We supply assembly stations to machine builders, who set them beside their own pallet conveyors. We need a six-axis industrial robot arm, delivered on its own floor plate with our automatic screwdriving spindle fitted. It drives screws from above through long shifts. Some builders later fit a tool of their own, so the tool mount must follow the standard, and a tool's hoses must reach it without hanging round the wrist. The arm must not sink when power is cut, and every motor must be replaceable on site without taking the arm apart.

Amplifiers and controls stand in our separate cabinet. The maker is a mid-sized machinery firm with its own machining, grinding, sheet-metal, welding and assembly shops, and has foundries, forges, moulders, gear cutters, heat treaters, coaters, electronics assemblers and catalogue suppliers within reach.

| Need | Target or limit |
|---|---|
| Volume | 1,000 a year |
| Payload | 16 kg, centred up to 80 mm ahead of the wrist flange and 60 mm off its axis |
| Reach, base axis to wrist centre | at least 1,000 mm |
| Joint speeds, base to tool | 290, 270, 270, 430, 450, 730°/s |
| Swing about the base | at least 300° |
| Repeatability, same approach | ±0.05 mm |
| Mass with plate and spindle | at most 220 kg |
| Floor plate | within 600 × 600 mm |
| Opening for tool lines through wrist and mount | at least 40 mm |
| Surroundings | IP54, 0 to 45 °C |
| Supply | 200 V three-phase motors, 1 kW mean; air at 5 bar |
| Floor anchors | four M20 on 200 × 430 mm |
| Tool mount | ISO 9409-1-80-6-M8 |
| Spindle | 46 mm square body, four M6 threads on 28 × 118 mm |

## Design

## What the joints must hold

I number the joints J1 to J6 from base to tool. I put the shoulder 75 mm forward of J1 and 450 mm above the plate, make the lower arm 445 mm long, and run the forearm 550 mm forward on a line 195 mm above the elbow. Stretched level, the wrist centre is 75 + 445 + √(550² + 195²) = 1,103 mm out.

The flange is 75 mm beyond the wrist centre, so the payload's centre is 155 mm beyond it and 60 mm to the side. That gives 16 × 9.81 × 0.166 = 26 N m about J4 and J5, and 9.4 N m about J6. For the arm itself I estimate 13 kg for the lower arm, 18 for the elbow, 15 for the forearm and 3 for the wrist. J3 then holds about 190 N m, 118 of them from the payload, and J2 about 450, of which the payload gives 188.

J1 lifts nothing, but swings some 47 kg m² at full stretch. A peak of 1,200 N m brings that to 290°/s in 5.06 × 47 / 1,200 = 0.2 s.

Three motor sizes cover this: 8 N m for J1 and J2, 3.2 N m for J3, and 1 N m for the wrist joints. All have brakes. J2's holds 8 × 101 = 808 N m, well over the 450.

## Leaving the middle of J1 free

Leads and air have to pass a joint that swings 340°. Outside it they would need a long loose loop, so I take them up the axis in a steel tube of 57 mm bore and 62 mm outside.

That rules out the compact cycloidal reducer that I want for J2: between its three cranks at most 56 mm are clear. A motor standing on the turret would also add 9.6 kg to the swinging mass, and send its own leads through the joint. So J1's motor lies in the base. A 24:132 spur pair and a 3:45 hypoid pair give 82.5:1, or 660 N m before losses, and I rate the joint at 500.

The price is efficiency, as hypoid pairs like these pass 70 to 85% of the power. They also thrust hard: I estimate 25 kN on the J1 pinion at peak. Two tapered roller bearings take it on a 12 mm lip in the gear cover, which is sheared with 25,000 / (π × 72 × 12) = 9 MPa. A needle bearing supports the pinion near its teeth.

One crossed roller bearing, 140 × 200 × 25, carries the turret. I estimate 61 kN on it at worst, of 121 kN static.

## Carrying the stretched arm

Nothing passes through the centres of J2 and J3, so both get cycloidal reducers with the motor in line: about 101:1 rated at 600 N m, and 107:1 at 245 N m. Both exceed the 450 and 190 that they hold.

These reducers bring their own angular-contact main bearings, so a forked arm with a second bearing opposite each would gain little. The lower arm is one-sided. Nine M10 screws of class 12.9 hold J2's carrier by friction with 9 × 38 kN × 0.15 × 0.042 m = 2,150 N m, against a 1,500 N m peak. On J3, nine M8 hold 1,000 against 612.

The lower arm is a closed box with walls of about 8 mm. An open channel could be die-cast, but in twist it would have roughly a hundredth of the stiffness. So the arm is sand-cast round a core, in aluminium A356. The other moving castings use the same alloy and process, since most are hollow too. The base does not move, so it is cast iron.

At the ends of J2's travel a steel pin in a polyurethane sleeve meets blocks on the turret, 118 mm from the axis. The peak torque puts 12.7 kN on it and bends it with about 200 MPa. After a crash at speed it is replaced. It is not shown to stop the arm at 270°/s: the payload alone brings ½ × 16 × 1.2² × 4.71² = 256 J, or 61 kN over the sleeve's 4.2 mm. A stronger pin and a longer buffer must be worked out before release, on J3 too.

## A wrist with a hole through it

Motors on the wrist joints would be the shortest drive. But a 60 mm square motor, over 100 mm long, would block the path of the tool lines or swing beside it. I put the J5 and J6 motors under a cover in the forearm, and run two long hypoid pinions forward along one side. The wrist body hangs on that side alone, in a 70 × 100 × 13 crossed roller bearing with an estimated 13 kN of its 27.7 kN static. Its middle stays open.

J5 has 23:50 spur and 2:60 hypoid teeth, 65:1, rated at 42 N m. J6 has 33:30 spur and 2:50 hypoid teeth and a bevel pair, 34:1, rated at 21 N m. J4 has 61:1 and 45 N m, from a motor standing in the open on the elbow, so that one has sealed sockets. All three exceed their 26, 9.4 and 26 N m. J4 also bears the one-sided forearm: with all its 15 kg at the pinions' 95 mm that is 14 N m more, or 40 of its 45. As J6's drive crosses the J5 axis, bending J5 also turns J6, and the controller must cancel that.

The wrist flange has eight M4 threads on a 62 mm circle. A 20 mm adapter turns this into the standard mount. The spindle hangs from a plate and an upright, 170 mm to the side, so that its motor passes beside the forearm. It weighs 4.5 kg and loads J6 with about 8 N m. With so long a tool, J6 can turn through its full range only while the wrist is straight.

## Making it a thousand times a year

Round parts are turned from bar or tube, and brackets and sheet covers are laser-cut and bent, as this volume does not repay press tools. Spur gears are hobbed from 16MnCr5, case-hardened and ground. A gear maker supplies the hypoid pairs to drawing. Reducers, motors, bearings and seals are bought. Shims behind both gears set every hypoid mesh.

The floor plate is 25.4 mm steel, thick enough for 24 mm of thread on the base's four M16 screws. J2's peak puts about 1,500 / (2 × 0.26) = 2.9 kN on each.

Inside J1 and J4 the cores lie loose and greased in a sleeve, over some 320 mm of each axis. J4 twists them by 190 / 0.32 = 594° a metre, of the 600 that the encoder cables bear. With 1% to spare on an estimated length this is not shown; more free length or less J4 travel must be settled. An air hose and eight tool leads end at the elbow. From there a tool's lines can run through J4's tube, along the forearm's open left side and through the wrist.

The turret is built upside down with its hub, bearing and ring gear, and lowered into the base. The other J1 gears follow from the side, then the lower arm with both reducers, the elbow, and the forearm with its finished wrist. The harness goes in before the base's sheet covers and the forearm cover close. J1's motor comes out through the base's left wall, J5's and J6's from under the forearm cover, and the other three from outside.

## Against the brief

Two things below are not in the model that follows: J1's stop and the path of the spindle's lines. Both hold up its release, the first for safety and the second to meet the brief. So do the stops of J2 and J3, above, and the harness's twist.

- Volume: the processes suit 1,000 a year; not costed.
- Payload: met at rest on every joint, with the torques above.
- Long shifts: not shown. The life of gears, bearings and castings, and the motors' heating, must be worked out for the screwdriving cycle.
- Reach: met, 1,103 mm.
- Speeds: met. J1 to J5 need 3,990 to 4,890 rpm of the motors' 5,000 or 6,000. J6 reaches 730°/s alone at 4,150 rpm. When J5 turns at full speed the adverse way, J6's motor needs 5,850 rpm of its 6,000. With J4's pinion, and so 30:33 spur teeth, it would need 5,850 × (33/30)² = 7,080 rpm, and J6 would then be held to about 570°/s.
- Swing: **missed** for safe use. J1 turns 340°, but has only threads for an end stop; without the stop only the controller protects the harness. It must be fitted to every arm, stop it at full stretch from 290°/s against J1's 1,200 N m peak, and leave at least 300°. The arm alone then brings ½ × 47 × 5.06² = 600 J. The motor's rotor and the J1 wheel, which I estimate at 0.0012 and 0.016 kg m², bring ½ × 0.0012 × 418² + ½ × 0.016 × 76² = 150 J more. If the stop gives way over 10°, the motor's torque adds 1,200 × 0.175 = 210 J, and together they make 960 / 0.175 = 5,490 N m, or 43 kN at the 128 mm of the base's two M12 threads. The turret's two M10 hold only 2 × 38 × 0.15 = 11 kN by friction, even in class 12.9. What gives way, over what angle, and stronger fixings in both castings have still to be worked out.
- Repeatability: to be tested. Backlash of 0.02 mm at the J1 ring's mean radius of 79 mm is 0.28 mm at full reach, so points must be approached from one side.
- Mass: met by estimate, 194 kg: 140 for the robot, 48 for the plate, 6 for the tool. To be weighed.
- Floor plate: met, 520 × 500 mm.
- Opening: met, 44 mm at its narrowest, in the tool plate's centring ring. The path of the spindle's lines is **missed**: its own leads end in coils beside it and its hose hangs free, and the station's lines must still be joined to them. To keep clear of the wrist as the brief asks, they must run through the ring, the wrist and J4's tube to the elbow. Where they are held, and their slack at each joint, have still to be worked out; their life in twist has to be tested, and may cost J6 some travel. One of them is the hose that screws are blown through, and a test must show that they pass the bend at the wrist.
- IP54 and 0 to 45 °C: to be tested. J1's motor room is open to the turret and drains through the foot; a bulkhead shuts it off from the terminals. The J1, J2 and J3 motors must be ordered to IP54 or better, which their specification lacks.
- Supply: 200 V motors, met; 1 kW mean and the air flow at 5 bar, to be tested.
- Anchors and spindle threads: met, with 22 mm holes on 200 × 430 mm and M6 screws on 28 × 118 mm.
- Tool mount: six M8 on 80 mm, the 50 H7 bore and the 8 mm pin hole follow the standard, but the 100 mm outside diameter must still be toleranced to its h8.
- No sinking without power: met by the brakes, which hold 808, 320, 80, 85 and 44 N m on J2 to J6, against 450, 190, 40, 26 and 9.4.
- Motors replaceable on site: met by the layout, but the arm must be propped first, as each brake comes off with its motor. The manual shows how, with the supply locked off. For J4, J5 and J6 the tool comes off first. For J3 and J4 a sling from a hoist is drawn tight round the wrist housing, never round the elbow, which would let the forearm fall. For J2 it goes round the wrist housing or the elbow, whichever stands further out from the shoulder on the side to which the load leans. All that J2 carries weighs 13 + 18 + 15 + 3 + 16 = 65 kg, so a 100 kg hoist will do. For J5 the bare wrist, 3 kg, is let down by hand. J1 bears no weight, and is only tied against swinging.

Two weak spots remain. The harness is a wearing part, because its air hose and the bundle as a whole twist more than such lines are rated for. Before release both need more free length or types rated for this twist, then a life test that sets when they are changed. And the wrist housing's soundness depends closely on where the foundry sets its chills, so the first casting must be cut open.

design.py (build123d, millimetres) builds the pieces and their assembly, and ends with product, the parts list, where each made piece names the folder of its shop programs. Its other words: bodies: what moves as one, the first standing still; joins: how the copies of a body hold; joints: a tree, each at 0 in the pose drawn; after: joints that move first; couples: gears, screws, belts and cables; order: each copy with the way it comes from, and how far; show: about six seconds of the product at work; stands: false if it is held, hung or bolted down; mounted: what a wall, door or bench holds; yearly: how many are made in a year; spec: the ratings, loads, sizes and flows of such a product; drives: what moves each axis; tools: tool points with their payload; harnesses: wires and cables with their ends, holds and runs, cut to length; tolerances: datums, sizes and fits that matter, by piece. Part 1 of 5:

FILE: design.py
"""Each link has a frame of its own on its joint: x forward, y to the robot's left, z up when the joint stands at zero.
Castings are given as cast (cast_...) and then machined by their table of cuts."""

import math
from functools import cache
from typing import NamedTuple

from build123d import *


# ---------------------------------------------------------------------------------------------------------- axes
PLATE_T = 25.4
SHOULDER_X, SHOULDER_Z = 75, 450
ARM_L, ELBOW_RISE, FOREARM_L, WRIST_L = 445, 195, 550, 75
POSE = {"J1": 15, "J2": 3, "J3": 5.5, "J4": 0, "J5": 93.5, "J6": 0}
RANGE = {"J1": (-170, 170), "J2": (-90, 145), "J3": (-180, 70), "J4": (-190, 190), "J5": (-180, 180), "J6": (-450, 450)}
TOOL_ANGLE = 10  # between the flange's axis and the spindle

BASE = Pos(0, 0, PLATE_T)
TURRET = BASE * Rot(0, 0, POSE["J1"])
ARM = TURRET * Pos(SHOULDER_X, 0, SHOULDER_Z) * Rot(0, POSE["J2"], 0)
ELBOW = ARM * Pos(0, 0, ARM_L) * Rot(0, POSE["J3"], 0)
FOREARM = ELBOW * Pos(0, 0, ELBOW_RISE) * Rot(POSE["J4"], 0, 0)
WRIST = FOREARM * Pos(FOREARM_L, 0, 0) * Rot(0, POSE["J5"], 0)
FLANGE = WRIST * Rot(POSE["J6"], 0, 0)
TOOL = FLANGE * Rot(0, -90 - TOOL_ANGLE, 0)

TOP, RIGHT, FRONT = Plane.XY, Plane.XZ, Plane.YZ  # they look along +z, -y and +x
CENTRE = (0, 0)

# ------------------------------------------------------------------------------------------------ shop standards
STOCK = 3  # on cast faces that are machined
PITCH = {3: 0.5, 4: 0.7, 5: 0.8, 6: 1, 8: 1.25, 10: 1.5, 12: 1.75, 16: 2}
TAP_DRILL = {3: 2.5, 4: 3.3, 5: 4.2, 6: 5, 8: 6.8, 10: 8.5, 12: 10.2, 16: 14}
CLEARANCE = {3: 3.4, 4: 4.5, 5: 5.5, 6: 6.6, 8: 9, 10: 11, 16: 18}
COUNTERBORE = {3: 6.2, 4: 7.8, 5: 9.5, 6: 11, 8: 14.5, 10: 17.5, 16: 25}
HEAD = {3: (5.5, 2.5), 4: (7, 3), 5: (8.5, 4), 6: (10, 5), 8: (13, 6), 10: (16, 8), 16: (24, 14)}  # ISO 4762: head, key
KEY = {9: (3, 1.4), 12: (4, 1.8), 14: (5, 2.3), 19: (6, 2.8), 25: (8, 3.3), 30: (8, 3.3)}  # DIN 6885: width, depth in hub
DRILL_POINT = 140
SLIP, SPIGOT_SLIP = 0.02, 0.05  # off the radius of a close fit, and of a large turned spigot in a casting
SEAT_PLAY = 0.05  # on the large bearings' seats, which are milled round
SHIM = 0.5  # behind both gears of each hypoid and bevel pair; picked at assembly for contact and backlash
SQUEEZED = 0.8  # what is left of an O-ring's cord or of a gasket's thickness
CLAMP_GAP = 0.2  # under a retainer, so that it bears on its bearing
GEAR_GAP = 1  # between a ring gear and its hub, so that they clamp their bearing even with the whole shim peeled off
SET_SCREW = (3, 4)
# Rigid joint faces that hold oil are closed with anaerobic flange sealant, which has no thickness


def polar(radius, angle, about=CENTRE):
    return about[0] + radius * math.cos(math.radians(angle)), about[1] + radius * math.sin(math.radians(angle))


def bolt_circle(d, count, first=0, about=CENTRE):
    return [polar(d / 2, first + k * 360 / count, about) for k in range(count)]


def corners(x0, y0, x1, y1):
    return [(x0, y0), (x1, y0), (x1, y1), (x0, y1)]


def square(side, about=CENTRE):
    return corners(about[0] - side / 2, about[1] - side / 2, about[0] + side / 2, about[1] + side / 2)


def mirrored(half):
    return half + [(x, -y, r) for x, y, r in half[::-1]]


def octagon(across):
    return bolt_circle(across / math.cos(math.pi / 8), 8, 22.5)


# -------------------------------------------------------------------------------------------- sketches and features
def outline(points, r=0):
    """A face within points (x, y), its corners rounded by r, or each by a third number."""
    face = Face(Wire.make_polygon([p[:2] for p in points]))
    for x, y, *own in points:
        if radius := own[0] if own else r:
            face = face.fillet_2d(radius, [face.vertices().sort_by_distance((x, y, 0))[0]])
    return face


def chamfered(profile):
    """The points (r, z) of a turned profile; a third number chamfers its corner, and a fourth is that chamfer's second leg."""
    points = []
    for before, (r, z, *size), after in zip(profile[-1:] + profile[:-1], profile, profile[1:] + profile[:1]):
        if not size:
            points.append((r, z))
        for other, leg in zip((before, after), 2 * size):
            share = leg / math.dist((r, z), other[:2])
            points.append((r + (other[0] - r) * share, z + (other[1] - z) * share))
    return points


def half_section(profile, plane=TOP):
    """The face that is revolved about the plane's normal."""
    return plane * Face(Wire.make_polygon([(r, 0, z) for r, z in chamfered(profile)]))


def teardrop(radius, tip, tip_radius, about=CENTRE):
    """A circle with a lobe: two arcs and their tangents."""
    heading = math.degrees(math.atan2(tip[1] - about[1], tip[0] - about[0]))
    half = math.degrees(math.acos((radius - tip_radius) / math.dist(tip, about)))
    big = [polar(radius, heading + turn, about) for turn in (half, 180, -half)]
    small = [polar(tip_radius, heading + turn, tip) for turn in (-half, 0, half)]
    return Face(Wire([Edge.make_three_point_arc(*big), Edge.make_line(big[2], small[0]),
                      Edge.make_three_point_arc(*small), Edge.make_line(small[2], big[0])]))


def pad(plane, start, end, face, edge=0, mode=Mode.ADD):
    """Extrudes a face between two levels of the plane; edge rounds its far end."""
    solid = Solid.extrude(Pos(0, 0, start) * face, (0, 0, end - start))
    if edge:
        solid = solid.fillet(edge, solid.edges().group_by(Axis.Z)[-1 if end > start else 0])
    add(plane * solid, mode=mode)


def boss(plane, start, end, d, points=(CENTRE,), edge=0, mode=Mode.ADD):
    """Round bosses between two levels of the plane; edge rounds their far ends."""
    solid = Solid.make_cylinder(d / 2, abs(end - start), Plane((0, 0, min(start, end))))
    if edge:
        solid = solid.fillet(edge, solid.edges().group_by(Axis.Z)[-1 if end > start else 0])
    add([plane * Pos(*point) * solid for point in points], mode=mode)


def blend(piece, radius, *spots):
    """Fillets the edges whose middles lie at these spots."""
    for spot in spots:
        fillet(min(piece.edges(), key=lambda edge: (edge @ 0.5 - spot).length), radius)


def keyway(bore, start, end):
    width, depth = KEY[bore]
    pad(TOP, start, end, outline(corners(0, -width / 2, bore / 2 + depth, width / 2)), mode=Mode.SUBTRACT)


def fitted_key(shaft, start, end):
    width, depth = KEY[shaft]
    pad(FRONT, 0, shaft / 2 + depth - 0.3, outline(corners(-width / 2, start, width / 2, end), width / 2 - 0.1))


def make_key(shaft, _, length):
    width = KEY[shaft][0]
    with BuildPart() as key:
        with BuildSketch():
            SlotOverall(length, width)
        extrude(amount=min(width, 7))
    return key.part


def key_seat(shaft, middle, _):
    """The floor of a key's slot in a shaft along z."""
    width, depth = KEY[shaft]
    return Pos(shaft / 2 + depth - 0.3 - min(width, 7), 0, middle) * Rot(0, 90, 0)


# ---------------------------------------------------------------------------------------------- sculpted bodies
def soft_section(points):
    """A closed wire within corners (x, y, z, ease); a larger ease gives a rounder corner."""
    spots, bends = [Vector(p[:3]) for p in points], []
    for k, spot in enumerate(spots):
        back, on = spots[k - 1] - spot, spots[(k + 1) % len(spots)] - spot
        ease = points[k][3]
        ends = [spot + a * (0.49 * math.tanh(2 * ease * b.length / a.length)) for a, b in ((back, on), (on, back))]
        bends.append((ends[0], spot, ends[1]))
    edges = []
    for bend, following in zip(bends, bends[1:] + bends[:1]):
        edges += [Edge.make_bezier(*bend), Edge.make_line(bend[2], following[0])]
    return Wire(edges)


def even(rows, count):
    """Rows at even steps, on curves that pass through the given ones and never overshoot them."""
    steps = [math.hypot(b[0] - a[0], max(abs(v - u) for u, v in zip(a[1:], b[1:]))) for a, b in zip(rows, rows[1:])]
    rates = [[(v - u) / h for u, v in zip(a, b)] for a, b, h in zip(rows, rows[1:], steps)]
    inner = [[2 * p * q / (p + q) if p * q > 0 else 0 for p, q in zip(a, b)] for a, b in zip(rates, rates[1:])]
    slopes, out = [rates[0], *inner, rates[-1]], []
    for i in range(count):
        s, k = i * sum(steps) / (count - 1), 0
        while k < len(steps) - 1 and s > steps[k]:
            s, k = s - steps[k], k + 1
        t, h = s / steps[k], steps[k]
        out.append([(1 + 2 * t) * (1 - t) ** 2 * a + t * (1 - t) ** 2 * h * p + t * t * (3 - 2 * t) * b + t * t * (t - 1) * h * q
                    for a, b, p, q in zip(rows[k], rows[k + 1], slopes[k], slopes[k + 1])])
    return out


def sculpt(section, rows, count=24):
    """A smooth solid lofted through the sections of a table of rows."""
    return Solid.make_loft([soft_section(section(*row)) for row in even(rows, count)])


# ---------------------------------------------------------------------------------------------- machined features
class Side(NamedTuple):
    """A face at a level of a plane; it looks along (1) or against (-1) the plane's normal."""
    plane: Plane
    level: float
    way: int = 1

    def sunk(self, depth):
        return Side(self.plane, self.level - self.way * depth, self.way)

    def at(self, point=CENTRE, down=0, turn=0):
        """A place on the face, or down below it, with z out of the metal."""
        spot = Pos(*point, self.sunk(down).level)
        return self.plane.location * spot * Rot(0, 0, turn) * Rot(0 if self.way > 0 else 180, 0, 0)


class Facing(NamedTuple):
    name: str
    side: Side
    box: tuple  # x0, y0, x1, y1

    def solids(self):
        face = Pos(0, 0, self.side.level) * outline(corners(*self.box))
        return [self.side.plane * Solid.extrude(face, (0, 0, self.side.way * (STOCK + 1)))]


class Seat(NamedTuple):
    name: str
    side: Side
    d: float
    depth: float
    point: tuple = CENTRE
    cored: float = 0  # the hole that is there already
    lead: float = 0.5  # chamfer at the mouth
    above: float = 1  # how far the metal may stand over the side
    corner: float = 0  # radius between wall and floor

    def solids(self):
        r = self.d / 2
        mouth = [(r, -self.lead), (r + self.lead, 0)] if self.lead else []
        profile = [(0, -self.depth), (r, -self.depth), *mouth, (r + self.lead, self.above), (0, self.above)]
        solid = Solid.revolve(half_section(profile), 360, Axis.Z)
        if self.corner:
            solid = solid.fillet(self.corner, solid.edges().filter_by(GeomType.CIRCLE).group_by(Axis.Z)[0])
        return [self.side.at(self.point) * solid]


class Spigot(NamedTuple):
    name: str
    side: Side
    d: float
    depth: float
    cleared: float  # all is cut away out to this diameter
    lead: float = 0.5

    def solids(self):
        r, out = self.d / 2, self.cleared / 2
        profile = [(r, -self.depth), (out, -self.depth), (out, 1), (r - self.lead - 1, 1), (r, -self.lead)]
        return [self.side.at() * Solid.revolve(half_section(profile), 360, Axis.Z)]


class Groove(NamedTuple):
    """For an O-ring round a spigot; it begins at the side."""
    name: str
    side: Side
    d: float
    width: float
    spigot: float

    def solids(self):
        return [self.side.at() * Solid.revolve(half_section(corners(self.d / 2, -self.width, self.spigot / 2 + 1, 0)), 360, Axis.Z)]


class Slot(NamedTuple):
    """Open at both ends, and one cutter wide; it runs along the side's y."""
    name: str
    side: Side
    box: tuple  # x0, y0, x1, y1
    depth: float
    corner: float

    def solids(self):
        face = Pos(0, 0, self.side.level) * outline(corners(*self.box))
        solid = Solid.extrude(face, (0, 0, -self.side.way * self.depth))
        return [self.side.plane * solid.fillet(self.corner, solid.edges().filter_by(Axis.Y).group_by(Axis.Z)[0 if self.side.way > 0 else -1])]


def drill_tip(d, angle=DRILL_POINT):
    return d / 2 / math.tan(math.radians(angle / 2))


class Holes(NamedTuple):
    name: str
    side: Side
    points: list
    d: float
    depth: float
    head_d: float = 0  # counterbore
    head_depth: float = 0
    reamed: bool = False
    angle: float = DRILL_POINT

    @property
    def drill(self):
        return round(self.d - self.reamed * (0.2 if self.d <= 13 else 0.5), 1)

    def solids(self):
        r, head = self.d / 2, self.head_d / 2
        mouth = [(r, -self.head_depth), (head, -self.head_depth), (head, 0.5)] if head else [(r, 0.5)]
        end = [(0, -self.depth - drill_tip(self.d, self.angle))]
        if self.reamed:  # the drill goes 2 deeper
            core = self.drill / 2
            end = [(0, -self.depth - 2 - drill_tip(self.drill)), (core, -self.depth - 2), (core, -self.depth)]
        solid = Solid.revolve(half_section([*end, (r, -self.depth), *mouth, (0, 0.5)]), 360, Axis.Z)
        return [self.side.at(point) * solid for point in self.points]


class BackFaces(NamedTuple):
    """Spot faces at the far ends of through holes; depth is the metal that is left."""
    name: str
    side: Side
    points: list
    d: float
    depth: float

    def solids(self):
        return [self.side.at(point, self.depth + STOCK) * Solid.make_cylinder(self.d / 2, STOCK) for point in self.points]


class Taps(NamedTuple):
    name: str
    side: Side
    points: list
    size: int
    depth: float

    @property
    def drilled(self):
        return self.depth + 2.5 * PITCH[self.size]

    def solids(self):
        core, r = TAP_DRILL[self.size] / 2, self.size / 2
        profile = [(0, -self.drilled - drill_tip(2 * core)), (core, -self.drilled), (core, -self.depth), (r, -self.depth),
                   (r, 0.5), (0, 0.5)]
        solid = Solid.revolve(half_section(profile), 360, Axis.Z)
        return [self.side.at(point) * solid for point in self.points]


def screw_holes(name, side, points, size, depth, sunk=0):
    """Clearance holes through depth, counterbored by sunk."""
    return Holes(name, side, points, CLEARANCE[size], depth + 0.5, COUNTERBORE[size] if sunk else 0, sunk)


def plug_port(name, side, points, face, depth, thread=10):
    """A spot face sunk by face, with an M8 thread and a passage to depth."""
    return [Holes(f"{name} passage", side, points, TAP_DRILL[8], depth, COUNTERBORE[8], face), Taps(name, side.sunk(face), points, 8, thread)]


def sealed_seat(name, side, d, depth, cord, point=CENTRE, cored=0, gap=CLAMP_GAP):
    """A seat with an O-ring's recess at its mouth; the piece that closes it stands off by gap."""
    recess = SQUEEZED * cord - gap
    return [Seat(name, side, d, depth, point, cored, lead=recess + 0.4), Seat("O-ring recess", side, d + 2.8 * cord, recess, point, d, lead=0)]


def drilled_port(name, side, point, depth, thread=12):
    """An M8 thread and a passage to depth, drilled in a jig."""
    return [Holes(f"{name} passage", side, [point], TAP_DRILL[8], depth, angle=118), Taps(name, side, [point], 8, thread)]


def radial(plane, angle, radius):
    """The side that looks out from the plane's normal at an angle; its y runs along that normal."""
    return Side(Plane(plane.location * Rot(0, 0, angle) * FRONT.location), radius)


def zero_mark(side, point):
    """Each axis has a dimple on both of its links; the two stand in line at zero"""
    return Holes("zero mark", side.sunk(-1), [point], 3, 2.5, angle=118)


def machine(cuts):
    if cuts:
        add([solid for cut in cuts for solid in cut.solids()], mode=Mode.SUBTRACT)


def named(cuts, name):
    return next(cut for cut in cuts if cut.name == name)


def turned(profile, cuts=()):
    with BuildPart() as piece:
        revolve(half_section(profile), Axis.Z)
        machine(cuts)
    return piece.part


def cylinder(profile, corner):
    """The diameter and the two ends of the cylinder on which that corner of a turned profile lies."""
    radius = profile[corner][0]
    levels = [z for r, z, *_ in profile if r == radius]
    return 2 * radius, min(levels), max(levels)


def machined(casting, cuts):
    with BuildPart() as piece:
        add(casting)
        machine(cuts)
    return piece.part


# ---------------------------------------------------------------------------------------------------- sheet metal
class Fold(NamedTuple):
    """A flange on an edge of the base, which runs anticlockwise; its points are (along the edge, out from the bend)."""
    start: tuple
    end: tuple
    angle: float
    points: list
    slots: tuple = ()
    holes: tuple = ()


class Sheet(NamedTuple):
    t: float
    points: list
    holes: tuple = ()  # (d, points)
    folds: tuple = ()
    slots: tuple = ()  # x0, y0, x1, y1
    radius: float = 2


def sheet_face(points, slots, holes=()):
    openings = [outline(corners(*slot), 1.5).outer_wire() for slot in slots]
    openings += [Wire.make_circle(d / 2, Plane((*point, 0))) for d, centres in holes for point in centres]
    return Face(outline(points).outer_wire(), openings)


def fold_plane(fold):
    """x along the fold's edge, y out of the base; it looks down."""
    return Plane(fold.start, x_dir=Vector(fold.end) - Vector(fold.start), z_dir=(0, 0, -1))


def folded(sheet, cuts=()):
    with BuildPart() as piece:
        extrude(sheet_face(sheet.points, sheet.slots, sheet.holes), sheet.t, dir=(0, 0, 1))
        for fold in sheet.folds:
            plane, up = fold_plane(fold), fold.angle > 0
            axis = Axis((*fold.start, sheet.t + sheet.radius if up else -sheet.radius), -plane.x_dir if up else plane.x_dir)
            edge = Face(Wire.make_polygon([(*fold.start, 0), (*fold.end, 0), (*fold.end, sheet.t), (*fold.start, sheet.t)]))
            revolve(edge, axis, abs(fold.angle))
            add(Solid.extrude(plane * sheet_face(fold.points, fold.slots, fold.holes), (0, 0, sheet.t)).rotate(axis, abs(fold.angle)))
        machine(cuts)
    return piece.part


# ----------------------------------------------------------------------------------------------------- spur gears
PRESSURE_ANGLE, BACKLASH = 20, 0.08


def set_tap(hub, bore, z):
    return Taps("set screw", Side(RIGHT, hub / 2), [(0, z)], SET_SCREW[0], (hub - bore) / 2 + 1.5)


class Gear(NamedTuple):
    module: float
    teeth: int
    face: tuple  # z from, z to
    hub: tuple  # d, and the z where it ends above the face
    bore: int
    pinned: bool = False  # kept on its key by a set screw, where no nut clamps it
    cuts: tuple = ()
    foot: float = 0  # how far the hub goes on below the face

    @property
    def span(self):
        return self.face[0] - self.foot, self.hub[1]

    @property
    def set_taps(self):
        return [set_tap(self.hub[0], self.bore, (self.face[1] + self.hub[1]) / 2)] * self.pinned

    def blank(self, stock=0):
        tip, bore, (low, high) = self.module * (self.teeth + 2) / 2, self.bore / 2 - stock, self.face
        hub, (start, end) = self.hub[0] / 2, self.span
        foot = [(hub, start, 0.5), (hub, low)] if self.foot else []
        return [(bore, start, 0.5 + stock), *foot, (tip, low, 0.3), (tip, high, 0.3), (hub, high), (hub, end, 0.5), (bore, end, 0.5 + stock)]


def half_tooth(module, teeth, r, backlash):
    """Half of an involute tooth at radius r, in degrees."""
    base = module * teeth / 2 * math.cos(math.radians(PRESSURE_ANGLE))
    pitch, here = math.radians(PRESSURE_ANGLE), math.acos(min(base / r, 1))
    return math.degrees((math.pi / 2 - backlash / module) / teeth + math.tan(pitch) - pitch - math.tan(here) + here)


def toothed(module, teeth):
    radii = [module * (teeth / 2 + height) for height in (-1.25, 0, 1.05)]
    flank = [(r, half_tooth(module, teeth, r, BACKLASH)) for r in radii]
    edges = []
    for k in range(teeth):
        rise, fall = ([polar(r, k * 360 / teeth + way * half) for r, half in flank] for way in (-1, 1))
        following = polar(radii[0], (k + 1) * 360 / teeth - flank[0][1])
        edges += [Edge.make_three_point_arc(*rise), Edge.make_line(rise[2], fall[2]),
                  Edge.make_three_point_arc(*fall[::-1]), Edge.make_line(fall[0], following)]
    return Face(Wire(edges))


def spur(gear):
    with BuildPart() as piece:
        revolve(half_section(gear.blank()), Axis.Z)
        pad(TOP, gear.span[0] - 1, gear.span[1] + 1, toothed(gear.module, gear.teeth), mode=Mode.INTERSECT)
        keyway(gear.bore, *gear.span)
        machine([*gear.cuts, *gear.set_taps])
    return piece.part


def centres(pinion, wheel):
    return pinion.module * (pinion.teeth + wheel.teeth) / 2


# Tooth numbers and sizes of all gears
J1_PINION = Gear(1.5, 24, (-35, -16), (30, -8), 19, pinned=True)
J1_WHEEL = Gear(1.5, 132, (0, 16), (42, 20), 30, foot=8, cuts=[Holes("lightening holes", Side(TOP, 16), bolt_circle(136, 12), 25, 17)])
WRIST_PINION = Gear(1, 30, (-25, -13), (18, -5), 9, pinned=True)
J4_WHEEL = Gear(1, 92, (0, 10), (38, 16), 25)
WRIST_WHEEL = Gear(1, 30, (0, 10), (20, 16), 12, pinned=True)
J6_PINION = WRIST_PINION._replace(teeth=33)  # larger than its wheel, so that J6 keeps its speed while J5 turns
J5_PINION = WRIST_PINION._replace(module=0.8, teeth=23, hub=(16, -5))
J5_WHEEL = WRIST_WHEEL._replace(module=0.8, teeth=50)


def make_j1_motor_pinion():
    return spur(J1_PINION)


def make_j1_wheel():
    return spur(J1_WHEEL)


def make_wrist_motor_pinion():
    return spur(WRIST_PINION)


def make_j4_wheel():
    return spur(J4_WHEEL)


def make_wrist_wheel():
    return spur(WRIST_WHEEL)


def make_j5_motor_pinion():
    return spur(J5_PINION)


def make_j5_wheel():
    return spur(J5_WHEEL)


def make_j6_motor_pinion():
    return spur(J6_PINION)


# ------------------------------------------------------------------------------------------------- standard parts
def make_screw(size, length):
    head, key = HEAD[size]
    with BuildPart() as screw:
        profile = [(0, -length), (size / 2, -length, 0.4), (size / 2, 0), (head / 2, 0), (head / 2, size, size / 10), (0, size)]
        revolve(half_section(profile), Axis.Z)
        pad(TOP, size * 0.45, size, outline(bolt_circle(key / math.cos(math.pi / 6), 6)), mode=Mode.SUBTRACT)
    return screw.part


def make_set_screw(size, length):
    with BuildPart() as screw:
        revolve(half_section([(0, -length), (size / 2, -length, size / 10), (size / 2, 0, size / 20), (0, 0)]), Axis.Z)
        pad(TOP, -size / 2, 0, outline(bolt_circle(size / 2 / math.cos(math.pi / 6), 6)), mode=Mode.SUBTRACT)
    return screw.part


DOWEL_DEEP = 10  # the large dowels, in each of their two pieces
PIN_PRESS = {5: 0.02, 8: 0.025, 12: 0.03}  # the ground shanks of the diamond pins are so much over size, for H7 holes


def make_dowel(d=5, length=12):
    return turned([(0, 0), (d / 2, 0, d / 10), (d / 2, length, d / 10), (0, length)])


def make_diamond_pin(d=5, length=12):
    """Its shank is pressed in; its head is relieved along x, toward the round dowel or the spigot, to two lands a third of d wide."""
    shank, head, middle = (d + PIN_PRESS[d]) / 2, d / 2 - 0.005, length / 2
    with BuildPart() as pin:
        revolve(half_section([(0, 0), (shank, 0, 0.5), (shank, middle), (head, middle), (head, length, 0.5), (0, length)]), Axis.Z)
        for way in (d, -d):
            relief = [(way * x, d * y) for x, y in ((0.12, -0.6), (0.36, 0), (0.12, 0.6), (0.6, 0.6), (0.6, -0.6))]
            pad(TOP, middle, length, outline(relief), mode=Mode.SUBTRACT)
    return pin.part


def make_washer(bore, d, t):
    return turned(corners(bore / 2, 0, d / 2, t))


def make_o_ring(bore, cord):
    with BuildPart() as ring:
        Torus((bore + cord) / 2, cord / 2)
    return ring.part


def make_lip_seal(shaft, d, width):
    """DIN 3760, its closed side on top; jacket and lip are drawn as they sit, pressed to bore and shaft"""
    r, out, wall = shaft / 2, d / 2, width / 4
    return turned([(out - wall, 0), (out, 0, 0.3), (out, width), (r + wall / 2, width), (r, wall * 1.5), (r, wall),
                   (r + wall, wall / 2), (r + wall * 1.5, width - wall), (out - wall, width - wall)])


class LockNut(NamedTuple):
    """A slotted nut to DIN 981 and its tab washer to DIN 5406."""
    thread: int
    pitch: float
    d: int
    width: int
    face_d: int
    slot: int
    washer_d: int
    washer_t: float
    tongue: tuple  # its width, and how far it reaches into the shaft


KM = {1: LockNut(12, 1, 22, 4, 17, 3, 25, 1, (3, 1.5)), 2: LockNut(15, 1, 25, 5, 21, 4, 28, 1, (4, 1.5)),
      5: LockNut(25, 1.5, 38, 7, 32, 5, 42, 1.25, (5, 2)), 6: LockNut(30, 1.5, 45, 7, 38, 5, 49, 1.25, (5, 2.5))}
NUT_SLOT_DEEP = 2


def make_lock_nut(size):
    nut = KM[size]
    cone = (nut.d - nut.face_d) / 2 * math.tan(math.radians(30))
    with BuildPart() as piece:
        revolve(half_section([(nut.thread / 2, 0), (nut.face_d / 2, 0), (nut.d / 2, cone), (nut.d / 2, nut.width), (nut.thread / 2, nut.width)]), Axis.Z)
        with PolarLocations(nut.d / 2, 4):
            Box(2 * NUT_SLOT_DEEP, nut.slot, 2 * nut.width, mode=Mode.SUBTRACT)
    return piece.part


def make_tab_washer(size):
    """Its tongue lies in the shaft's slot, and one tab is folded into a slot of the nut."""
    nut, tabs = KM[size], 11 if size < 5 else 13
    r, face, out, t, half = nut.thread / 2 + 0.05, nut.face_d / 2, nut.washer_d / 2, nut.washer_t, nut.slot / 2 - 0.1
    rise, fold = (out - face) * math.tan(math.radians(25)), nut.d / 2 - NUT_SLOT_DEEP + 0.1
    with BuildPart() as washer:
        tab = RIGHT * outline([(face - 1, 0), (face, 0), (out - 0.2, rise), (out - 0.2, rise + t), (face, t), (face - 1, t)])
        for k in range(1, tabs):
            extrude(Rot(0, 0, k * 360 / tabs) * tab, half, both=True)
        pad(RIGHT, -half, half, outline([(face - 1, 0), (fold + t, 0, t), (fold + t, t + 2), (fold, t + 2), (fold, t), (face - 1, t)]))
        revolve(half_section(corners(r, 0, face - 0.1, t)), Axis.Z)
        pad(TOP, 0, t, outline(corners(r - nut.tongue[1], -nut.tongue[0] / 2, r + 0.5, nut.tongue[0] / 2)))
    return washer.part


def tongue_slot(size, start, end):
    """In a shaft along z, for the tab washer that lies at start."""
    r, (width, depth) = KM[size].thread / 2, KM[size].tongue
    pad(TOP, start - 1, end, outline(corners(r - depth - 0.2, -width / 2 - 0.05, r + 1, width / 2 + 0.05)), mode=Mode.SUBTRACT)


# The stops of J2 and J3: a tempered pin, bonded into its link, under a sleeve of polyurethane.
# J2's peak 1500 N m bend it with 200 MPa, and it bears on the casting with 85 MPa. After a crash at speed it is renewed.
STOP_D, STOP_SHANK, STOP_HIGH, STOP_DEEP, STOP_COLLAR = 18, 24, 18, 35, 1  # the pin
STOP_SLEEVE_BORE, STOP_SLEEVE_D = 17.6, 26
STOP_PIN = [(0, -STOP_DEEP), (STOP_SHANK / 2 - SLIP, -STOP_DEEP, 0.5), (STOP_SHANK / 2 - SLIP, 0), (STOP_SLEEVE_D / 2, 0),
            (STOP_SLEEVE_D / 2, STOP_COLLAR), (STOP_D / 2, STOP_COLLAR, 1), (STOP_D / 2, STOP_HIGH, 1), (0, STOP_HIGH)]


def make_stop_pin():
    return turned(STOP_PIN)


def make_stop_sleeve():
    bore, out = STOP_SLEEVE_BORE / 2, STOP_SLEEVE_D / 2
    return turned([(bore, STOP_COLLAR, 1.2), (out, STOP_COLLAR), (out, STOP_HIGH, 1.5), (bore, STOP_HIGH)])


def bulkhead_fitting(profile):
    """Its M14 x 1 shank goes through a sheet, whose outer face is at z = 0."""
    with BuildPart() as fitting:
        pad(TOP, 0, 4, outline(bolt_circle(19.6, 6)))
        boss(TOP, 0, 4, 10, mode=Mode.SUBTRACT)
        revolve(half_section(profile), Axis.Z)
    return fitting.part


FITTING_D, FITTING_BACK = 14, 14


def make_air_union():
    r, end = FITTING_D / 2, -FITTING_BACK
    return bulkhead_fitting([(2, end), (r, end, 0.6), (r, 10, 0.5), (5.5, 10), (5.5, 13), (3, 13), (3, 0), (2, 0)])


def make_tool_socket():
    r, end = FITTING_D / 2, -FITTING_BACK
    return bulkhead_fitting([(0, end), (r, end, 0.6), (r, 4), (6, 4), (6, 14, 0.5), (4.2, 14), (4.2, 5), (0, 5)])


def make_bulkhead_nut():
    with BuildPart() as nut:
        pad(TOP, 0, 4, outline(bolt_circle(19.6, 6)))
        boss(TOP, 0, 4, FITTING_D, mode=Mode.SUBTRACT)
    return nut.part


class Bearing(NamedTuple):
    bore: float
    d: float
    width: float

    @property
    def middle(self):
        return (self.bore + self.d) / 4


# Bearings of all axes
J1_BEARING, J4_BEARING, J5_BEARING, J6_BEARING = Bearing(140, 200, 25), Bearing(90, 130, 16), Bearing(70, 100, 13), Bearing(70, 86, 8)
LARGE_TAPER, MEDIUM_TAPER, SMALL_TAPER = Bearing(30, 72, 20.75), Bearing(25, 47, 15), Bearing(15, 35, 11.75)
SHAFT_BEARING, NEEDLE_BEARING, J1_NEEDLE_BEARING = Bearing(15, 35, 11), Bearing(18, 24, 16), Bearing(45, 55, 30)
# Between the cones of each pair of taper bearings, ground to the length that preloads them; the nut clamps through it
SPACERS = {"J1": Bearing(30.1, 42, 12), "J4": Bearing(25.1, 32, 4), "J6": Bearing(15.1, 21, 10.5)}
LIP_CORNER = 1.5  # the radius under the large cups


def spacer(axis, stock=0):
    bore, d, width = SPACERS[axis]
    return [(*corner, 0.3 + stock) for corner in corners(bore / 2, -stock, d / 2, width + stock)]


def make_bearing_spacer(axis):
    return turned(spacer(axis))


def make_inner_ring(bearing):
    """With its rolling elements as one ridge"""
    r, race, w = bearing.bore / 2, bearing.middle - 0.8, bearing.width
    ridge = [(race, w * 0.2), (race + w * 0.3, w / 2), (race, w * 0.8)]
    return turned([(r, 0, 0.4), (race, 0), *ridge, (race, w), (r, w, 0.4)])


def make_outer_ring(bearing):
    out, race, w, gap = bearing.d / 2, bearing.middle - 0.8, bearing.width, 0.04
    groove = [(race + 1 + gap, w * 0.8 - 1), (race + w * 0.3 + gap, w / 2), (race + 1 + gap, w * 0.2 + 1)]
    return turned([(race + 1.6, 0), (out, 0, 0.4), (out, w, 0.4), (race + 1.6, w), *groove])


def make_taper_cone(bearing):
    """With its rollers as one cone, the large end on top"""
    r, mid, w = bearing.bore / 2, bearing.middle, bearing.width
    return turned([(r, 0, 0.4), (mid - 2, 0), (mid + 0.5, 1), (mid + w / 4, w * 0.75), (mid - 1, w), (r, w, 0.4)])


def make_taper_cup(bearing):
    out, mid, w = bearing.d / 2, bearing.middle + 0.03, bearing.width
    return turned([(mid + 0.5, 0), (out, 0, LIP_CORNER if bearing is LARGE_TAPER else 0.4), (out, w * 0.75), (mid + w / 4, w * 0.75), (mid + 0.5, 1)])


def make_needle_bearing(bearing):
    """Outer ring and needles as one"""
    r, out, w = bearing.bore / 2 + SLIP, bearing.d / 2, bearing.width
    return turned([(r, 0, 0.3), (out, 0, 0.5), (out, w, 0.5), (r, w, 0.3)])


# --------------------------------------------------------------------------------------------------- servo motors
class Motor(NamedTuple):
    """The flange's face is at z = 0, the shaft points down."""
    side: float
    corner_d: float
    flange_t: float
    pilot: tuple  # d, length
    bolt_d: float
    screw: int
    shaft: tuple  # d, length
    collar: tuple  # d, length
    ends: tuple  # z where stator, brake and encoder end
    boxed: bool = False  # its sockets sit on a terminal box

    def bolts(self, about=CENTRE, turn=0):
        return bolt_circle(self.bolt_d, 4, 45 + turn, about)

    def seat(self, side, about=CENTRE, cored=0):
        """An O-ring of 1.5 cord lies under the pilot's end."""
        return Seat("motor pilot", side, self.pilot[0], self.pilot[1] + SQUEEZED * 1.5, about, cored)

    @property
    def holes(self):
        return screw_holes("flange holes", Side(TOP, self.flange_t), self.bolts(), self.screw, self.flange_t)

    @property
    def sockets(self):
        """The mouths of the power and the encoder socket, z the way their plugs come out."""
        stator, brake, cap = self.ends
        if self.boxed:
            return tuple(Pos(31, 39, z) * Rot(0, 90, 0) for z in (brake - 13, brake + 11))
        if self.side < 90:
            return Pos(0, -10, cap + 7), Pos(0, 10, cap + 5)
        return (Pos(self.side / 2 + 12, 0, (stator + brake) / 2) * Rot(0, 90, 0),
                Pos(self.side * 0.4 + 12, 0, (brake + cap) / 2) * Rot(0, 90, 0))


# Frame sizes of the motors
LARGE_MOTOR = Motor(130, 165, 12, (110, 4), 145, 8, (19, 35), (25, 8), (118, 163, 200))
MEDIUM_MOTOR = Motor(90, 116, 9, (80, 3), 100, 6, (14, 30), (18, 6), (95, 127, 155))
SMALL_MOTOR = Motor(60, 79, 6, (50, 3), 70, 5, (9, 25), (12, 5), (62, 88, 106))
SEALED_MOTOR, TERMINAL_BOX = SMALL_MOTOR._replace(boxed=True), corners(-19, 16, 19, 50)  # J4's stands in the open


def make_stator(motor):
    end, bore, shield = motor.ends[0], motor.side * 0.55, motor.flange_t + 3
    with BuildPart() as stator:
        pad(TOP, 0, motor.flange_t, outline(square(motor.side)))
        boss(TOP, 0, motor.flange_t, motor.corner_d, mode=Mode.INTERSECT)
        pad(TOP, motor.flange_t, end, outline(octagon(motor.side - 2), 4))
        boss(TOP, 0, -motor.pilot[1], motor.pilot[0] - 2 * SLIP, edge=0.5)
        boss(TOP, shield, end - shield, bore, mode=Mode.SUBTRACT)
        with Locations((0, 0, end / 2)), PolarLocations(bore * 0.6, 12):  # winding slots
            Box(bore * 0.3, bore * 0.06, end - 2 * shield, mode=Mode.SUBTRACT)
        boss(TOP, -motor.pilot[1], end, motor.collar[0] + 0.06, mode=Mode.SUBTRACT)
        machine([motor.holes])
    return stator.part


def make_rotor(motor):
    (stator, brake, _), shield = motor.ends, motor.flange_t + 3
    with BuildPart() as rotor:
        boss(TOP, -motor.collar[1], brake + 4, motor.collar[0])
        boss(TOP, 0, -motor.shaft[1], motor.shaft[0], edge=0.5)
        fitted_key(motor.shaft[0], 2 - motor.shaft[1], -motor.collar[1] - 3)
        boss(TOP, shield + 0.1, stator - shield - 0.1, motor.side * 0.55 - 1.2)  # magnets
        boss(TOP, stator + 3, stator + 7, motor.side * 0.7)  # brake disc
        boss(TOP, brake + 2, brake + 4, motor.side * 0.45)  # code disc
    return rotor.part


def make_brake(motor):
    stator, end, _ = motor.ends
    with BuildPart() as brake:
        pad(TOP, stator, end, outline(octagon(motor.side - 3), 4), edge=1.5)
        if motor.boxed:
            pad(TOP, stator + 2, end, outline(TERMINAL_BOX, 2))
        boss(TOP, stator, stator + 7.3, motor.side * 0.75, mode=Mode.SUBTRACT)
        boss(TOP, stator, end, motor.collar[0] + 2, mode=Mode.SUBTRACT)
        if motor is not SMALL_MOTOR:  # M17 power socket
            boss(Plane(motor.sockets[0]), -15, 0, 17)
    return brake.part


def make_encoder(motor):
    _, brake, end = motor.ends
    power, signal = (Plane(socket) for socket in motor.sockets)
    with BuildPart() as cap:
        pad(TOP, brake, end, outline(octagon(max(motor.side * 0.8, 54)), 6), edge=3)
        if motor.boxed:
            pad(TOP, brake, end + 10, outline(TERMINAL_BOX, 2), edge=1)
        boss(TOP, brake, end - 3, motor.side * 0.7, mode=Mode.SUBTRACT)
        if motor is SMALL_MOTOR:  # Micro-Fit and JST PA sockets
            pad(power, -7, 0, outline(corners(-6.5, -4.5, 6.5, 4.5)))
            pad(signal, -5, 0, outline(corners(-8, -3, 8, 3)))
        else:  # M12 socket
            boss(signal, -13, 0, 12)
    return cap.part


def make_encoder_board(motor):
    level = motor.ends[1] + 6
    with BuildPart() as board:
        boss(TOP, level, level + 1.6, motor.side * 0.7)
        with Locations((0, 0, level + 2.4)), PolarLocations(motor.side * 0.2, 3):
            Box(9, 9, 1.6)
    return board.part


# --------------------------------------------------------------------------------------------- cycloidal reducers
class Reducer(NamedTuple):
    """The case's flange lies on the lower arm at z = 0; the carrier's face is toward the motor."""
    flange_d: float
    barrel_d: float
    carrier_d: float
    spigot: float
    case_bolts: tuple  # circle, size
    carrier_bolts: tuple
    motor: Motor
    motor_z: float
    dowel: tuple  # d, and how far out it stands
    room: tuple  # d and depth of the room for the carrier bolts' heads, under the motor

    @property
    def cranks(self):
        return bolt_circle(self.carrier_d * 0.56, 3)

    @property
    def posts(self):
        return bolt_circle(self.carrier_d * 0.58, 3, 60)

    @property
    def sleeve_d(self):
        return self.motor.shaft[0] + 10

    @property
    def case_holes(self):
        return screw_holes("case holes", Side(TOP, REDUCER_FLANGE), bolt_circle(self.case_bolts[0], 16), self.case_bolts[1], 12)

    def carrier_points(self, about=CENTRE):
        return bolt_circle(self.carrier_bolts[0], 9, 20, about)

    @property
    def carrier_taps(self):
        return Taps("carrier threads", Side(TOP, REDUCER_FACE), self.carrier_points(), self.carrier_bolts[1], 18.5)

    def dowel_hole(self, side, about=CENTRE, spare=0.5):
        return Holes("carrier dowel", side, [polar(self.dowel[1], 0, about)], self.dowel[0], DOWEL_DEEP + spare, reamed=True)

    def bolting(self, side, about=CENTRE, cored=0):
        """The cuts under the motor, which stands on side."""
        d, depth = self.room
        wall = self.motor_z - REDUCER_FACE - depth
        return [Seat("room for the bolt heads", side, d, depth, about, cored, lead=0), self.motor.seat(side, about, d),
                screw_holes("carrier bolts", side.sunk(depth), self.carrier_points(about), self.carrier_bolts[1], wall)]

    @property
    def seat_depth(self):
        """An O-ring of 2 cord lies under the spigot's end."""
        return self.spigot + SQUEEZED * 2

    @property
    def load_ring(self):
        """It spreads the load of the bolts' heads over the casting."""
        (circle, size), out = self.carrier_bolts, self.room[0] / 2 - 0.5
        holes = [Wire.make_circle(CLEARANCE[size] / 2, Plane((*point, 0))) for point in self.carrier_points()]
        return Face(Wire.make_circle(out), [Wire.make_circle(circle / 2 - size - 2), *holes])


REDUCER_FLANGE, REDUCER_BARREL, REDUCER_FACE = 12, 40, 48
PIN_RING, RING_PINS = (3, 23), 40
LOAD_RING_T = 3.04
# Reducer sizes 60 and 25. Their carrier bolts, of class 12.9, are drawn to 38 and 24 kN and hold 2150 and 1000 N m by friction;
# diamond pins clock the carriers and take the rest of an emergency stop
J2_REDUCER = Reducer(183, 156, 132, 20, (170, 6), (84, 10), LARGE_MOTOR, 83, (12, 56), (104, 19))
J3_REDUCER = Reducer(133, 113, 94, 16, (123, 5), (62, 8), MEDIUM_MOTOR, 81, (8, 40), (76, 16))


def make_load_ring(unit):
    with BuildPart() as ring:
        pad(TOP, 0, LOAD_RING_T, unit.load_ring)
    return ring.part


def make_reducer_case(unit):
    bore, barrel, (low, high) = unit.carrier_d / 2 + SLIP, unit.barrel_d / 2 - SLIP, PIN_RING
    with BuildPart() as case:
        revolve(half_section([
            (bore, -unit.spigot), (barrel, -unit.spigot, 0.5), (barrel, 0), (unit.flange_d / 2, 0, 0.5),
            (unit.flange_d / 2, REDUCER_FLANGE, 0.5), (barrel, REDUCER_FLANGE), (barrel, REDUCER_BARREL, 1), (bore, REDUCER_BARREL),
            (bore, high), (bore - 3, high), (bore - 3, low), (bore, low)]), Axis.Z)
        boss(TOP, low, high, 3, bolt_circle(2 * bore - 6, RING_PINS, 4.5))
        boss(TOP, -unit.spigot, 2 - unit.spigot, 2 * bore + 2)  # a guard over the planets, with windows for the grease
        boss(TOP, -unit.spigot, 0, unit.carrier_d * 0.29, bolt_circle(unit.carrier_d * 0.68, 6), mode=Mode.SUBTRACT)
        machine([unit.case_holes])
    return case.part


def make_reducer_carrier(unit):
    low, high = PIN_RING
    with BuildPart() as carrier:
        boss(TOP, high + 0.05, REDUCER_FACE, unit.carrier_d - 2 * SLIP, edge=0.5)
        boss(TOP, low - 1, high + 1, unit.carrier_d * 0.2, unit.posts)
        boss(TOP, -6, low - 0.05, unit.carrier_d - 2 * SLIP)
        boss(TOP, -6, REDUCER_FACE, unit.sleeve_d + 2, mode=Mode.SUBTRACT)
        boss(TOP, high + 6, REDUCER_FACE, unit.sleeve_d + 8, mode=Mode.SUBTRACT)
        boss(TOP, -6, high + 2, 12, unit.cranks, mode=Mode.SUBTRACT)
        machine([unit.carrier_taps, unit.dowel_hole(unit.carrier_taps.side, spare=0)])
    return carrier.part


def make_cycloid_disc(unit):
    r, lobes = unit.carrier_d / 2 - 5.6, RING_PINS - 1
    wave = [polar(r + (0, 1, 0, -1)[k % 4], k * 90 / lobes) for k in range(4 * lobes + 1)]
    with BuildPart() as disc:
        pad(TOP, 0, 9.8, Face(Wire([Edge.make_three_point_arc(*wave[k:k + 3]) for k in range(0, 4 * lobes, 2)])))
        boss(TOP, 0, 10, unit.sleeve_d + 2, mode=Mode.SUBTRACT)
        boss(TOP, 0, 10, unit.carrier_d * 0.2 + 3, unit.posts, mode=Mode.SUBTRACT)
        boss(TOP, 0, 10, 18, unit.cranks, mode=Mode.SUBTRACT)
    return disc.part


def make_reducer_crank(unit):
    """An eccentric shaft with its planet wheel."""
    teeth = int((unit.carrier_d * 0.56 - 14.2) / 1.5) - 3
    with BuildPart() as crank:
        boss(TOP, -7, PIN_RING[1] + 2, 12)
        boss(TOP, PIN_RING[0] + 0.3, PIN_RING[1] - 0.3, 18)
        pad(TOP, -13, -7, toothed(1.5, teeth))
    return crank.part


def input_tap(unit):
    return set_tap(unit.sleeve_d, unit.motor.shaft[0], -unit.motor.collar[1] - 8)


def make_input_gear(unit):
    """On the motor's shaft, in the motor's coordinates."""
    (shaft, length), collar, end = unit.motor.shaft, unit.motor.collar[1], 2.8 - unit.motor_z - unit.spigot
    with BuildPart() as gear:
        boss(TOP, -collar, -length - 6, unit.sleeve_d, edge=1)
        boss(TOP, -length, end + 14, 14)
        pad(TOP, end, end + 14, toothed(1, 12))
        boss(TOP, -collar, -length - 1, shaft + SLIP, mode=Mode.SUBTRACT)
        keyway(shaft, -length - 1, -collar)
        machine([input_tap(unit)])
    return gear.part


# --------------------------------------------------------------------------------------- hypoid and bevel gear sets
FLANKS = {1: 32, -1: 10}  # pressure angles of the pinion's flanks that look to its heel and to its toe
LAPPED_BACKLASH = 0.02


class Hypoid(NamedTuple):
    """A lapped pair with a parallel pinion and a flat ring.
    The pinion's z counts from the foot of the offset, the ring's from the pinion's axis."""
    starts: int
    teeth: int
    offset: float
    radius: float  # of the pinion's pitch cylinder
    thread: tuple  # z at the pinion's toe and heel
    face: tuple  # r at the ring's toe and heel
    shaft: list  # the pinion's profile behind the heel
    key: tuple  # shaft, middle, length
    back: list  # the ring's profile behind the teeth
    nut: int  # the size of the pinion's lock nut
    hand: int = 1  # the side to which the pinion is offset

    @property
    def ratio(self):
        return self.teeth / self.starts

    @property
    def advance(self):
        """The pinion's lead per radian, with which the flanks slide along each other in the middle of the face."""
        return self.offset / (self.ratio - math.sqrt((sum(self.face) / 2) ** 2 - self.offset ** 2) / self.radius)

    @property
    def module(self):
        return 2 * self.advance / self.starts

    def height(self, modules):
        return self.radius + modules * self.module

    def flank(self, side, r):
        """How far a flank of the pinion lies along its axis from the middle of the tooth."""
        return side * (math.pi * self.module / 4 - (r - self.radius) * math.tan(math.radians(FLANKS[side])))

    def generated(self, side, out, high):
        """The point of the ring, at a radius and a height, that a flank of the pinion generates."""
        rolling, lean, across = self.advance * self.ratio, side * math.tan(math.radians(FLANKS[side])), 0
        for _ in range(40):
            r, along = math.hypot(across, high), math.sqrt(out ** 2 - (self.offset + across) ** 2)
            slope = self.advance * high / r ** 2 - lean * across / r
            across -= (self.offset + across - rolling + slope * along) / (1 - lean * along / high)
        travel = along - self.advance * math.atan2(across, high) - self.flank(side, r) - side * LAPPED_BACKLASH / 2
        return Vector(*polar(out, self.hand * math.degrees(math.atan2(self.offset + across, along) + travel / rolling)), high)


# Hypoid sets, and where the wheels and bearings begin on their shafts
# Their lead angles of 7 to 13 degrees pass 70 to 85% of the power, and run backward too.
# At peak torque the roots of the J1 and J5 pinions are bent with about 200 MPa, where they run out into their shafts.
J1_WHEEL_Z, J4_WHEEL_Z, SHAFT_BEARING_Z, SHAFT_END, J6_HUB = 126, 102, 179, 225, (-6, 18 - SHIM)
J1_RING_BACK, J1_RING_END, J1_RING_WEB, J5_RING_BACK, J5_RING_END, J5_RING_WEB, IDLER_BOSS_D = 38, 55, 24, 19, 22, 10.5, 44
THREAD_ENDS = {"J1": 217, "J4": 161.5, "J5": 209, "J6": 209}
WRIST_SHAFT = [(9, 87), (10, 89), (10, SHAFT_BEARING_Z - SHIM), (7.5, SHAFT_BEARING_Z - SHIM), (7.5, THREAD_ENDS["J5"]),
               (6, THREAD_ENDS["J5"]), (6, SHAFT_END, 0.5)]
J1_SET = Hypoid(3, 45, 36, 19, (52, 88), (68, 90),
                [(21.3, 88), (22.5, 91), (22.5, J1_WHEEL_Z - SHIM), (15, J1_WHEEL_Z - SHIM), (15, THREAD_ENDS["J1"], 1)], (30, 140, 25),
                [(90, 33, 1), (77, 35), (77, J1_RING_BACK - SHIM), (70, J1_RING_BACK - SHIM), (70, J1_RING_END, 1), (50, J1_RING_END, 1),
                 (50, J1_RING_WEB, 1), (67.5, J1_RING_WEB)], 6)

J4_SET = Hypoid(3, 60, 29, 9.5, (46, 73), (58, 75),
                [(11.2, 73), (15.5, 78), (15.5, J4_WHEEL_Z - SHIM), (12.5, J4_WHEEL_Z - SHIM), (12.5, THREAD_ENDS["J4"], 1)], (25, 110, 14),
                [(75, 22, 1), (52, 24), (52, 46 - SHIM), (45, 46 - SHIM), (45, 42.4 - GEAR_GAP), (31.5, 42.4 - GEAR_GAP), (31.5, 17),
                 (51, 17)], 5)
J5_SET = Hypoid(2, 60, 24, 7.9, (42, 64), (52, 65), [(9, 64), *WRIST_SHAFT], (12, 217, 14),
                [(65, 15, 0.5), (45.5, 15), (45.5, 17.5, 0.5), (39, 17.5), (39, J5_RING_BACK - SHIM), (35, J5_RING_BACK - SHIM),
                 (35, J5_RING_END, 0.5), (IDLER_BOSS_D / 2 + 0.2, J5_RING_END), (IDLER_BOSS_D / 2 + 0.2, J5_RING_WEB), (46, J5_RING_WEB)], 2)
J6_SET = Hypoid(2, 50, 20, 6, (23, 42), (33, 43), [(7.5, 42), (7.5, 66), (9, 67.5), *WRIST_SHAFT], J5_SET.key,
                [(43, 13, 0.5), (13, 13), (13, J6_HUB[1]), (6.7, J6_HUB[1]), (6.7, J6_HUB[0]), (13, J6_HUB[0], 0.5), (13, 6), (16, 9),
                 (31, 9)], 2, hand=-1)


def hypoid_thread(gears):
    (toe, heel), radii = gears.thread, [gears.height(modules) for modules in (-1.2, -0.65, -0.1, 0.45, 1)]

    def flank(start, side):
        turns = [gears.hand * math.degrees((gears.flank(side * gears.hand, r) - toe) / gears.advance) for r in radii]
        return [(r, start * 360 / gears.starts + turn) for r, turn in zip(radii, turns)]

    def land(start, end):
        return Edge.make_three_point_arc(polar(*start), polar(start[0], (start[1] + end[1]) / 2), polar(*end))

    edges = []
    for start in range(gears.starts):
        rise, fall = flank(start, -1), flank(start, 1)[::-1]
        edges += [Edge.make_spline([Vector(polar(*spot)) for spot in rise]), land(rise[-1], fall[0]),
                  Edge.make_spline([Vector(polar(*spot)) for spot in fall]), land(fall[-1], flank(start + 1, -1)[0])]
    twist = -gears.hand * math.degrees((heel - toe) / gears.advance)
    return Solid.extrude_linear_with_rotation(Pos(0, 0, toe) * Face(Wire(edges)), (0, 0, toe), (0, 0, heel - toe), twist)


def make_hypoid_pinion(gears, axis):
    """On J1 and J5 the thread's root runs out on a cone."""
    heel, root, tip = gears.thread[1], gears.height(-1.3), gears.shaft[0][0]
    start = heel - (tip - root) * (axis in ("J1", "J5"))
    run_out = [(root, start)] if start < heel else []
    with BuildPart() as pinion:
        revolve(half_section([(0, start), *run_out, *gears.shaft, (0, gears.shaft[-1][1])]), Axis.Z)
        add(key_seat(*gears.key) * make_key(*gears.key), mode=Mode.SUBTRACT)
        tongue_slot(gears.nut, NUT_SEATS[axis], THREAD_ENDS[axis])
        add(Rot(0, 0, TO_RING[axis]) * hypoid_thread(gears))
    return pinion.part


def make_hypoid_ring(gears, toward, cuts=(), spline=None):
    """toward: the angle in which its pinion's shaft points."""
    (toe, heel), tips, levels = gears.face, gears.height(-1), []
    radii = [toe - 0.3 + (heel - toe + 0.6) * k / 4 for k in range(5)]
    for modules in (-1.05, 0, 1.2):
        one, other = ([gears.generated(side, r, gears.height(modules)) for r in radii] for side in FLANKS)
        levels.append(Wire([Edge.make_spline(one), Edge.make_line(one[-1], other[-1]),
                            Edge.make_spline(other[::-1]), Edge.make_line(other[0], one[0])]))
    with BuildPart() as ring:
        revolve(half_section([(toe, gears.height(2)), (toe, tips), (heel, tips), *gears.back]), Axis.Z)
        if spline:
            pad(TOP, *J6_HUB, toothed(*spline), mode=Mode.SUBTRACT)
        machine(cuts)
        with PolarLocations(0, gears.teeth, toward):
            add(Solid.make_loft(levels), mode=Mode.SUBTRACT)
    return ring.part


BEVEL_MODULE, BEVEL_TEETH, BEVEL_FACE = 2, (26, 39), 8  # J6 bevel pair


def bevel(teeth, mate, hub, cuts=()):
    """A straight bevel gear with its apex at the origin; hub goes on from behind the heel to the bore."""
    cone = math.atan2(teeth, mate)
    heel, virtual = BEVEL_MODULE * math.hypot(teeth, mate) / 2, teeth / math.cos(cone)
    toe, pitch = 1 - BEVEL_FACE / heel, BEVEL_MODULE * virtual / 2

    def on_cone(share, height):
        return share * (heel * math.sin(cone) + height * math.cos(cone)), share * (heel * math.cos(cone) - height * math.sin(cone))

    def gap(share):
        flanks = [[], []]
        for r in (pitch + modules * BEVEL_MODULE for modules in (-1.25, -0.8, -0.4, 0, 0.6, 1.2)):
            out, across = polar(r, 180 / virtual - half_tooth(BEVEL_MODULE, virtual, r, LAPPED_BACKLASH / 2))
            x, z = on_cone(share, out - pitch)
            for flank, way in zip(flanks, (1, -1)):
                flank.append(Vector(x, way * share * across, z))
        left, right = flanks
        return Wire([Edge.make_spline(left), Edge.make_line(left[-1], right[-1]),
                     Edge.make_spline(right[::-1]), Edge.make_line(right[0], left[0])])

    rim = [on_cone(toe, -4), on_cone(toe, BEVEL_MODULE), on_cone(1, BEVEL_MODULE), on_cone(1, -4)]
    cutter = Solid.make_loft([gap(toe - 0.01), gap(1.02)], ruled=True)
    with BuildPart() as gear:
        revolve(half_section([*rim, *hub, (hub[-1][0], rim[0][1])]), Axis.Z)
        with PolarLocations(0, teeth):
            add(cutter, mode=Mode.SUBTRACT)
        machine(cuts)
    return gear.part


# ------------------------------------------------------------------------------------------------- cable brackets
BRACKET_T, BRACKET_PITCH, ARM_BRACKET_PITCH = 2.66, 24, 60
BRACKET_HOLES = [(-BRACKET_PITCH / 2, 0), (BRACKET_PITCH / 2, 0)]
ARM_BRACKET_HOLES = [(-ARM_BRACKET_PITCH / 2, 0), (ARM_BRACKET_PITCH / 2, 0)]
TIE_BAR = Fold((19, 8), (-19, 8), 90, [(0, 0), (38, 0), (38, 22, 4), (0, 22, 4)], [(7, 5.5, 31, 10)])
CABLE_BRACKET = Sheet(BRACKET_T, [(-19, -7, 4), (19, -7, 4), (19, 8), (-19, 8)], [(CLEARANCE[5], BRACKET_HOLES)], [TIE_BAR], radius=4)
ARM_BRACKET = Sheet(
    BRACKET_T, [(-38, -7.5, 4), (-17, -7.5), (-17, -10), (17, -10), (17, -7.5), (38, -7.5, 4), (38, 7.5, 4), (19, 7.5), (19, 8), (-19, 8),
                (-19, 7.5), (-38, 7.5, 4)],
    [(CLEARANCE[6], ARM_BRACKET_HOLES)],
    [Fold((-17, -10), (17, -10), -90, [(0, 0), (34, 0), (34, 18, 6), (0, 18, 6)], holes=[(4.5, [(8, 10), (26, 10)])]), TIE_BAR], radius=4)


def make_cable_bracket():
    return folded(CABLE_BRACKET)


def make_arm_cable_bracket():
    return folded(ARM_BRACKET)


def pair(about, pitch, angle=0):
    return bolt_circle(pitch, 2, angle, about)


# ------------------------------------------------------------------------------------------------------ base and J1
FOOT_X, FOOT_Y, FOOT_T, FOOT_RECESS = 186, 144, 22, 13
FOOT_FACE_D, FOOT_GRIP = 26, FOOT_T - 1.5  # the bolts' heads bear on spot faces
FOOT_BOLTS = corners(-170, -130, 170, 130)
BASE_Y, BASE_WALL, BASE_SIDE, BASE_REAR, NECK_D, NECK_TOP = 112, 7, 116, -178, 230, 268
J1_AXLE = (J1_SET.offset, 193)  # the hypoid pinion, seen from the right
# With the mesh at peak torque and the arm's weight, the J1 bearing carries 61 kN of its static 121
J1_BEARING_Z, PAN_Z, PAN_BOSS, PAN_BORE = J1_AXLE[1] + J1_RING_BACK, 162, 202, 71
TUBE_SEAL_TOP = 190  # so deep in its boss that the J1 bearing is in its seat before the cable tube meets the lip
J1_LOBE = -63
J1_MOTOR = polar(centres(J1_PINION, J1_WHEEL), J1_LOBE, J1_AXLE)
J1_RETAINER_BOLTS, J1_RING_BOLTS = bolt_circle(215, 16, 11.25), bolt_circle(120, 12, 15)
# J1 is filled with oil up to the gear cover's inlet, which stands higher than its bearing and seal; the air leaves by the neck's plug.
J1_VENT_ANGLE, J1_VENT_Z = 3, 259.5
CASE_BOLTS = [(-36, 237), (-36, 149), (108, 237), (120, 185)]
MOTOR_COVER_BOLTS = [(165, 70), (165, 165)]
REAR_BOLTS = [(y, z) for y in (-98, 0, 98) for z in (41, 169)]
REAR_FRAME, REAR_WINDOW = corners(-107, 33, 107, 177), corners(-88, 50, 88, 160)
EARTH_POINT = (-135, 50)
# A lug on a web from the left wall takes the connector plate's earth strap
BOND_SIDE, BOND_POINT, BOND_LUG_D, BOND_WEB = Side(FRONT, -165, -1), (75, 147), 12, 9
# The corner between the neck and the gear case's pad is cored out from below: level and front (x) at mouth and roof
CORNER_CORE = [(180, 128), (252, 115)]
J1_STOP_SIDE, J1_STOP_BOLTS = Side(TOP, 242), pair((128, 0), 46, 90)
# The needle bearing takes the J1 pinion's side load, 13 kN at rated and 31 kN at peak torque. It is pressed into the base,
# and its end centres the gear case, whose lip keeps it in
J1_NEEDLE_Z = 95
# A bulkhead shuts the terminals off from the motor's room, which is open to the turret and drains through the foot
BULKHEAD, BULKHEAD_T, ENTRY_AT, ENTRY_D = Side(FRONT, -98), 6, (0, 39), 40
MOTOR_WINDOW = [(corners(21, FOOT_T, 157, 156), 14), (corners(8, 77, 36, 101), 4)]
HAND_HOLE = corners(-83, 40, -3, 145)  # in the left wall, to the J1 motor's plugs and the foot of the harness
LID_BOLTS, LID_SIDE = [(-90, 34), (9, 34), (-90, 165), (31, 165), (152, 165)], Side(RIGHT, -BASE_Y, -1)
MOUNTING_PLATE = [(260, -165), (260, 165), (170, 250), (-170, 250), (-260, 165), (-260, -165), (-170, -250), (170, -250)]
PLATE_CORNER, PLATE_CHAMFER = 6, 1.5  # the chamfer is wider than a flame cut strays
PLATE_TAPS = Taps("robot bolts", Side(TOP, PLATE_T), FOOT_BOLTS, 16, PLATE_T + 5)
ANCHOR_HOLES = Holes("anchor holes", Side(TOP, PLATE_T), corners(-100, -215, 100, 215), 22, PLATE_T + 1)
FIXTURE_POINTS = corners(-100, -122, 100, 122)  # plate and base are screwed to the same milling fixture
PLATE_FIXTURE_HOLES = Holes("fixture holes", Side(TOP, PLATE_T), FIXTURE_POINTS, CLEARANCE[6], PLATE_T + 1)
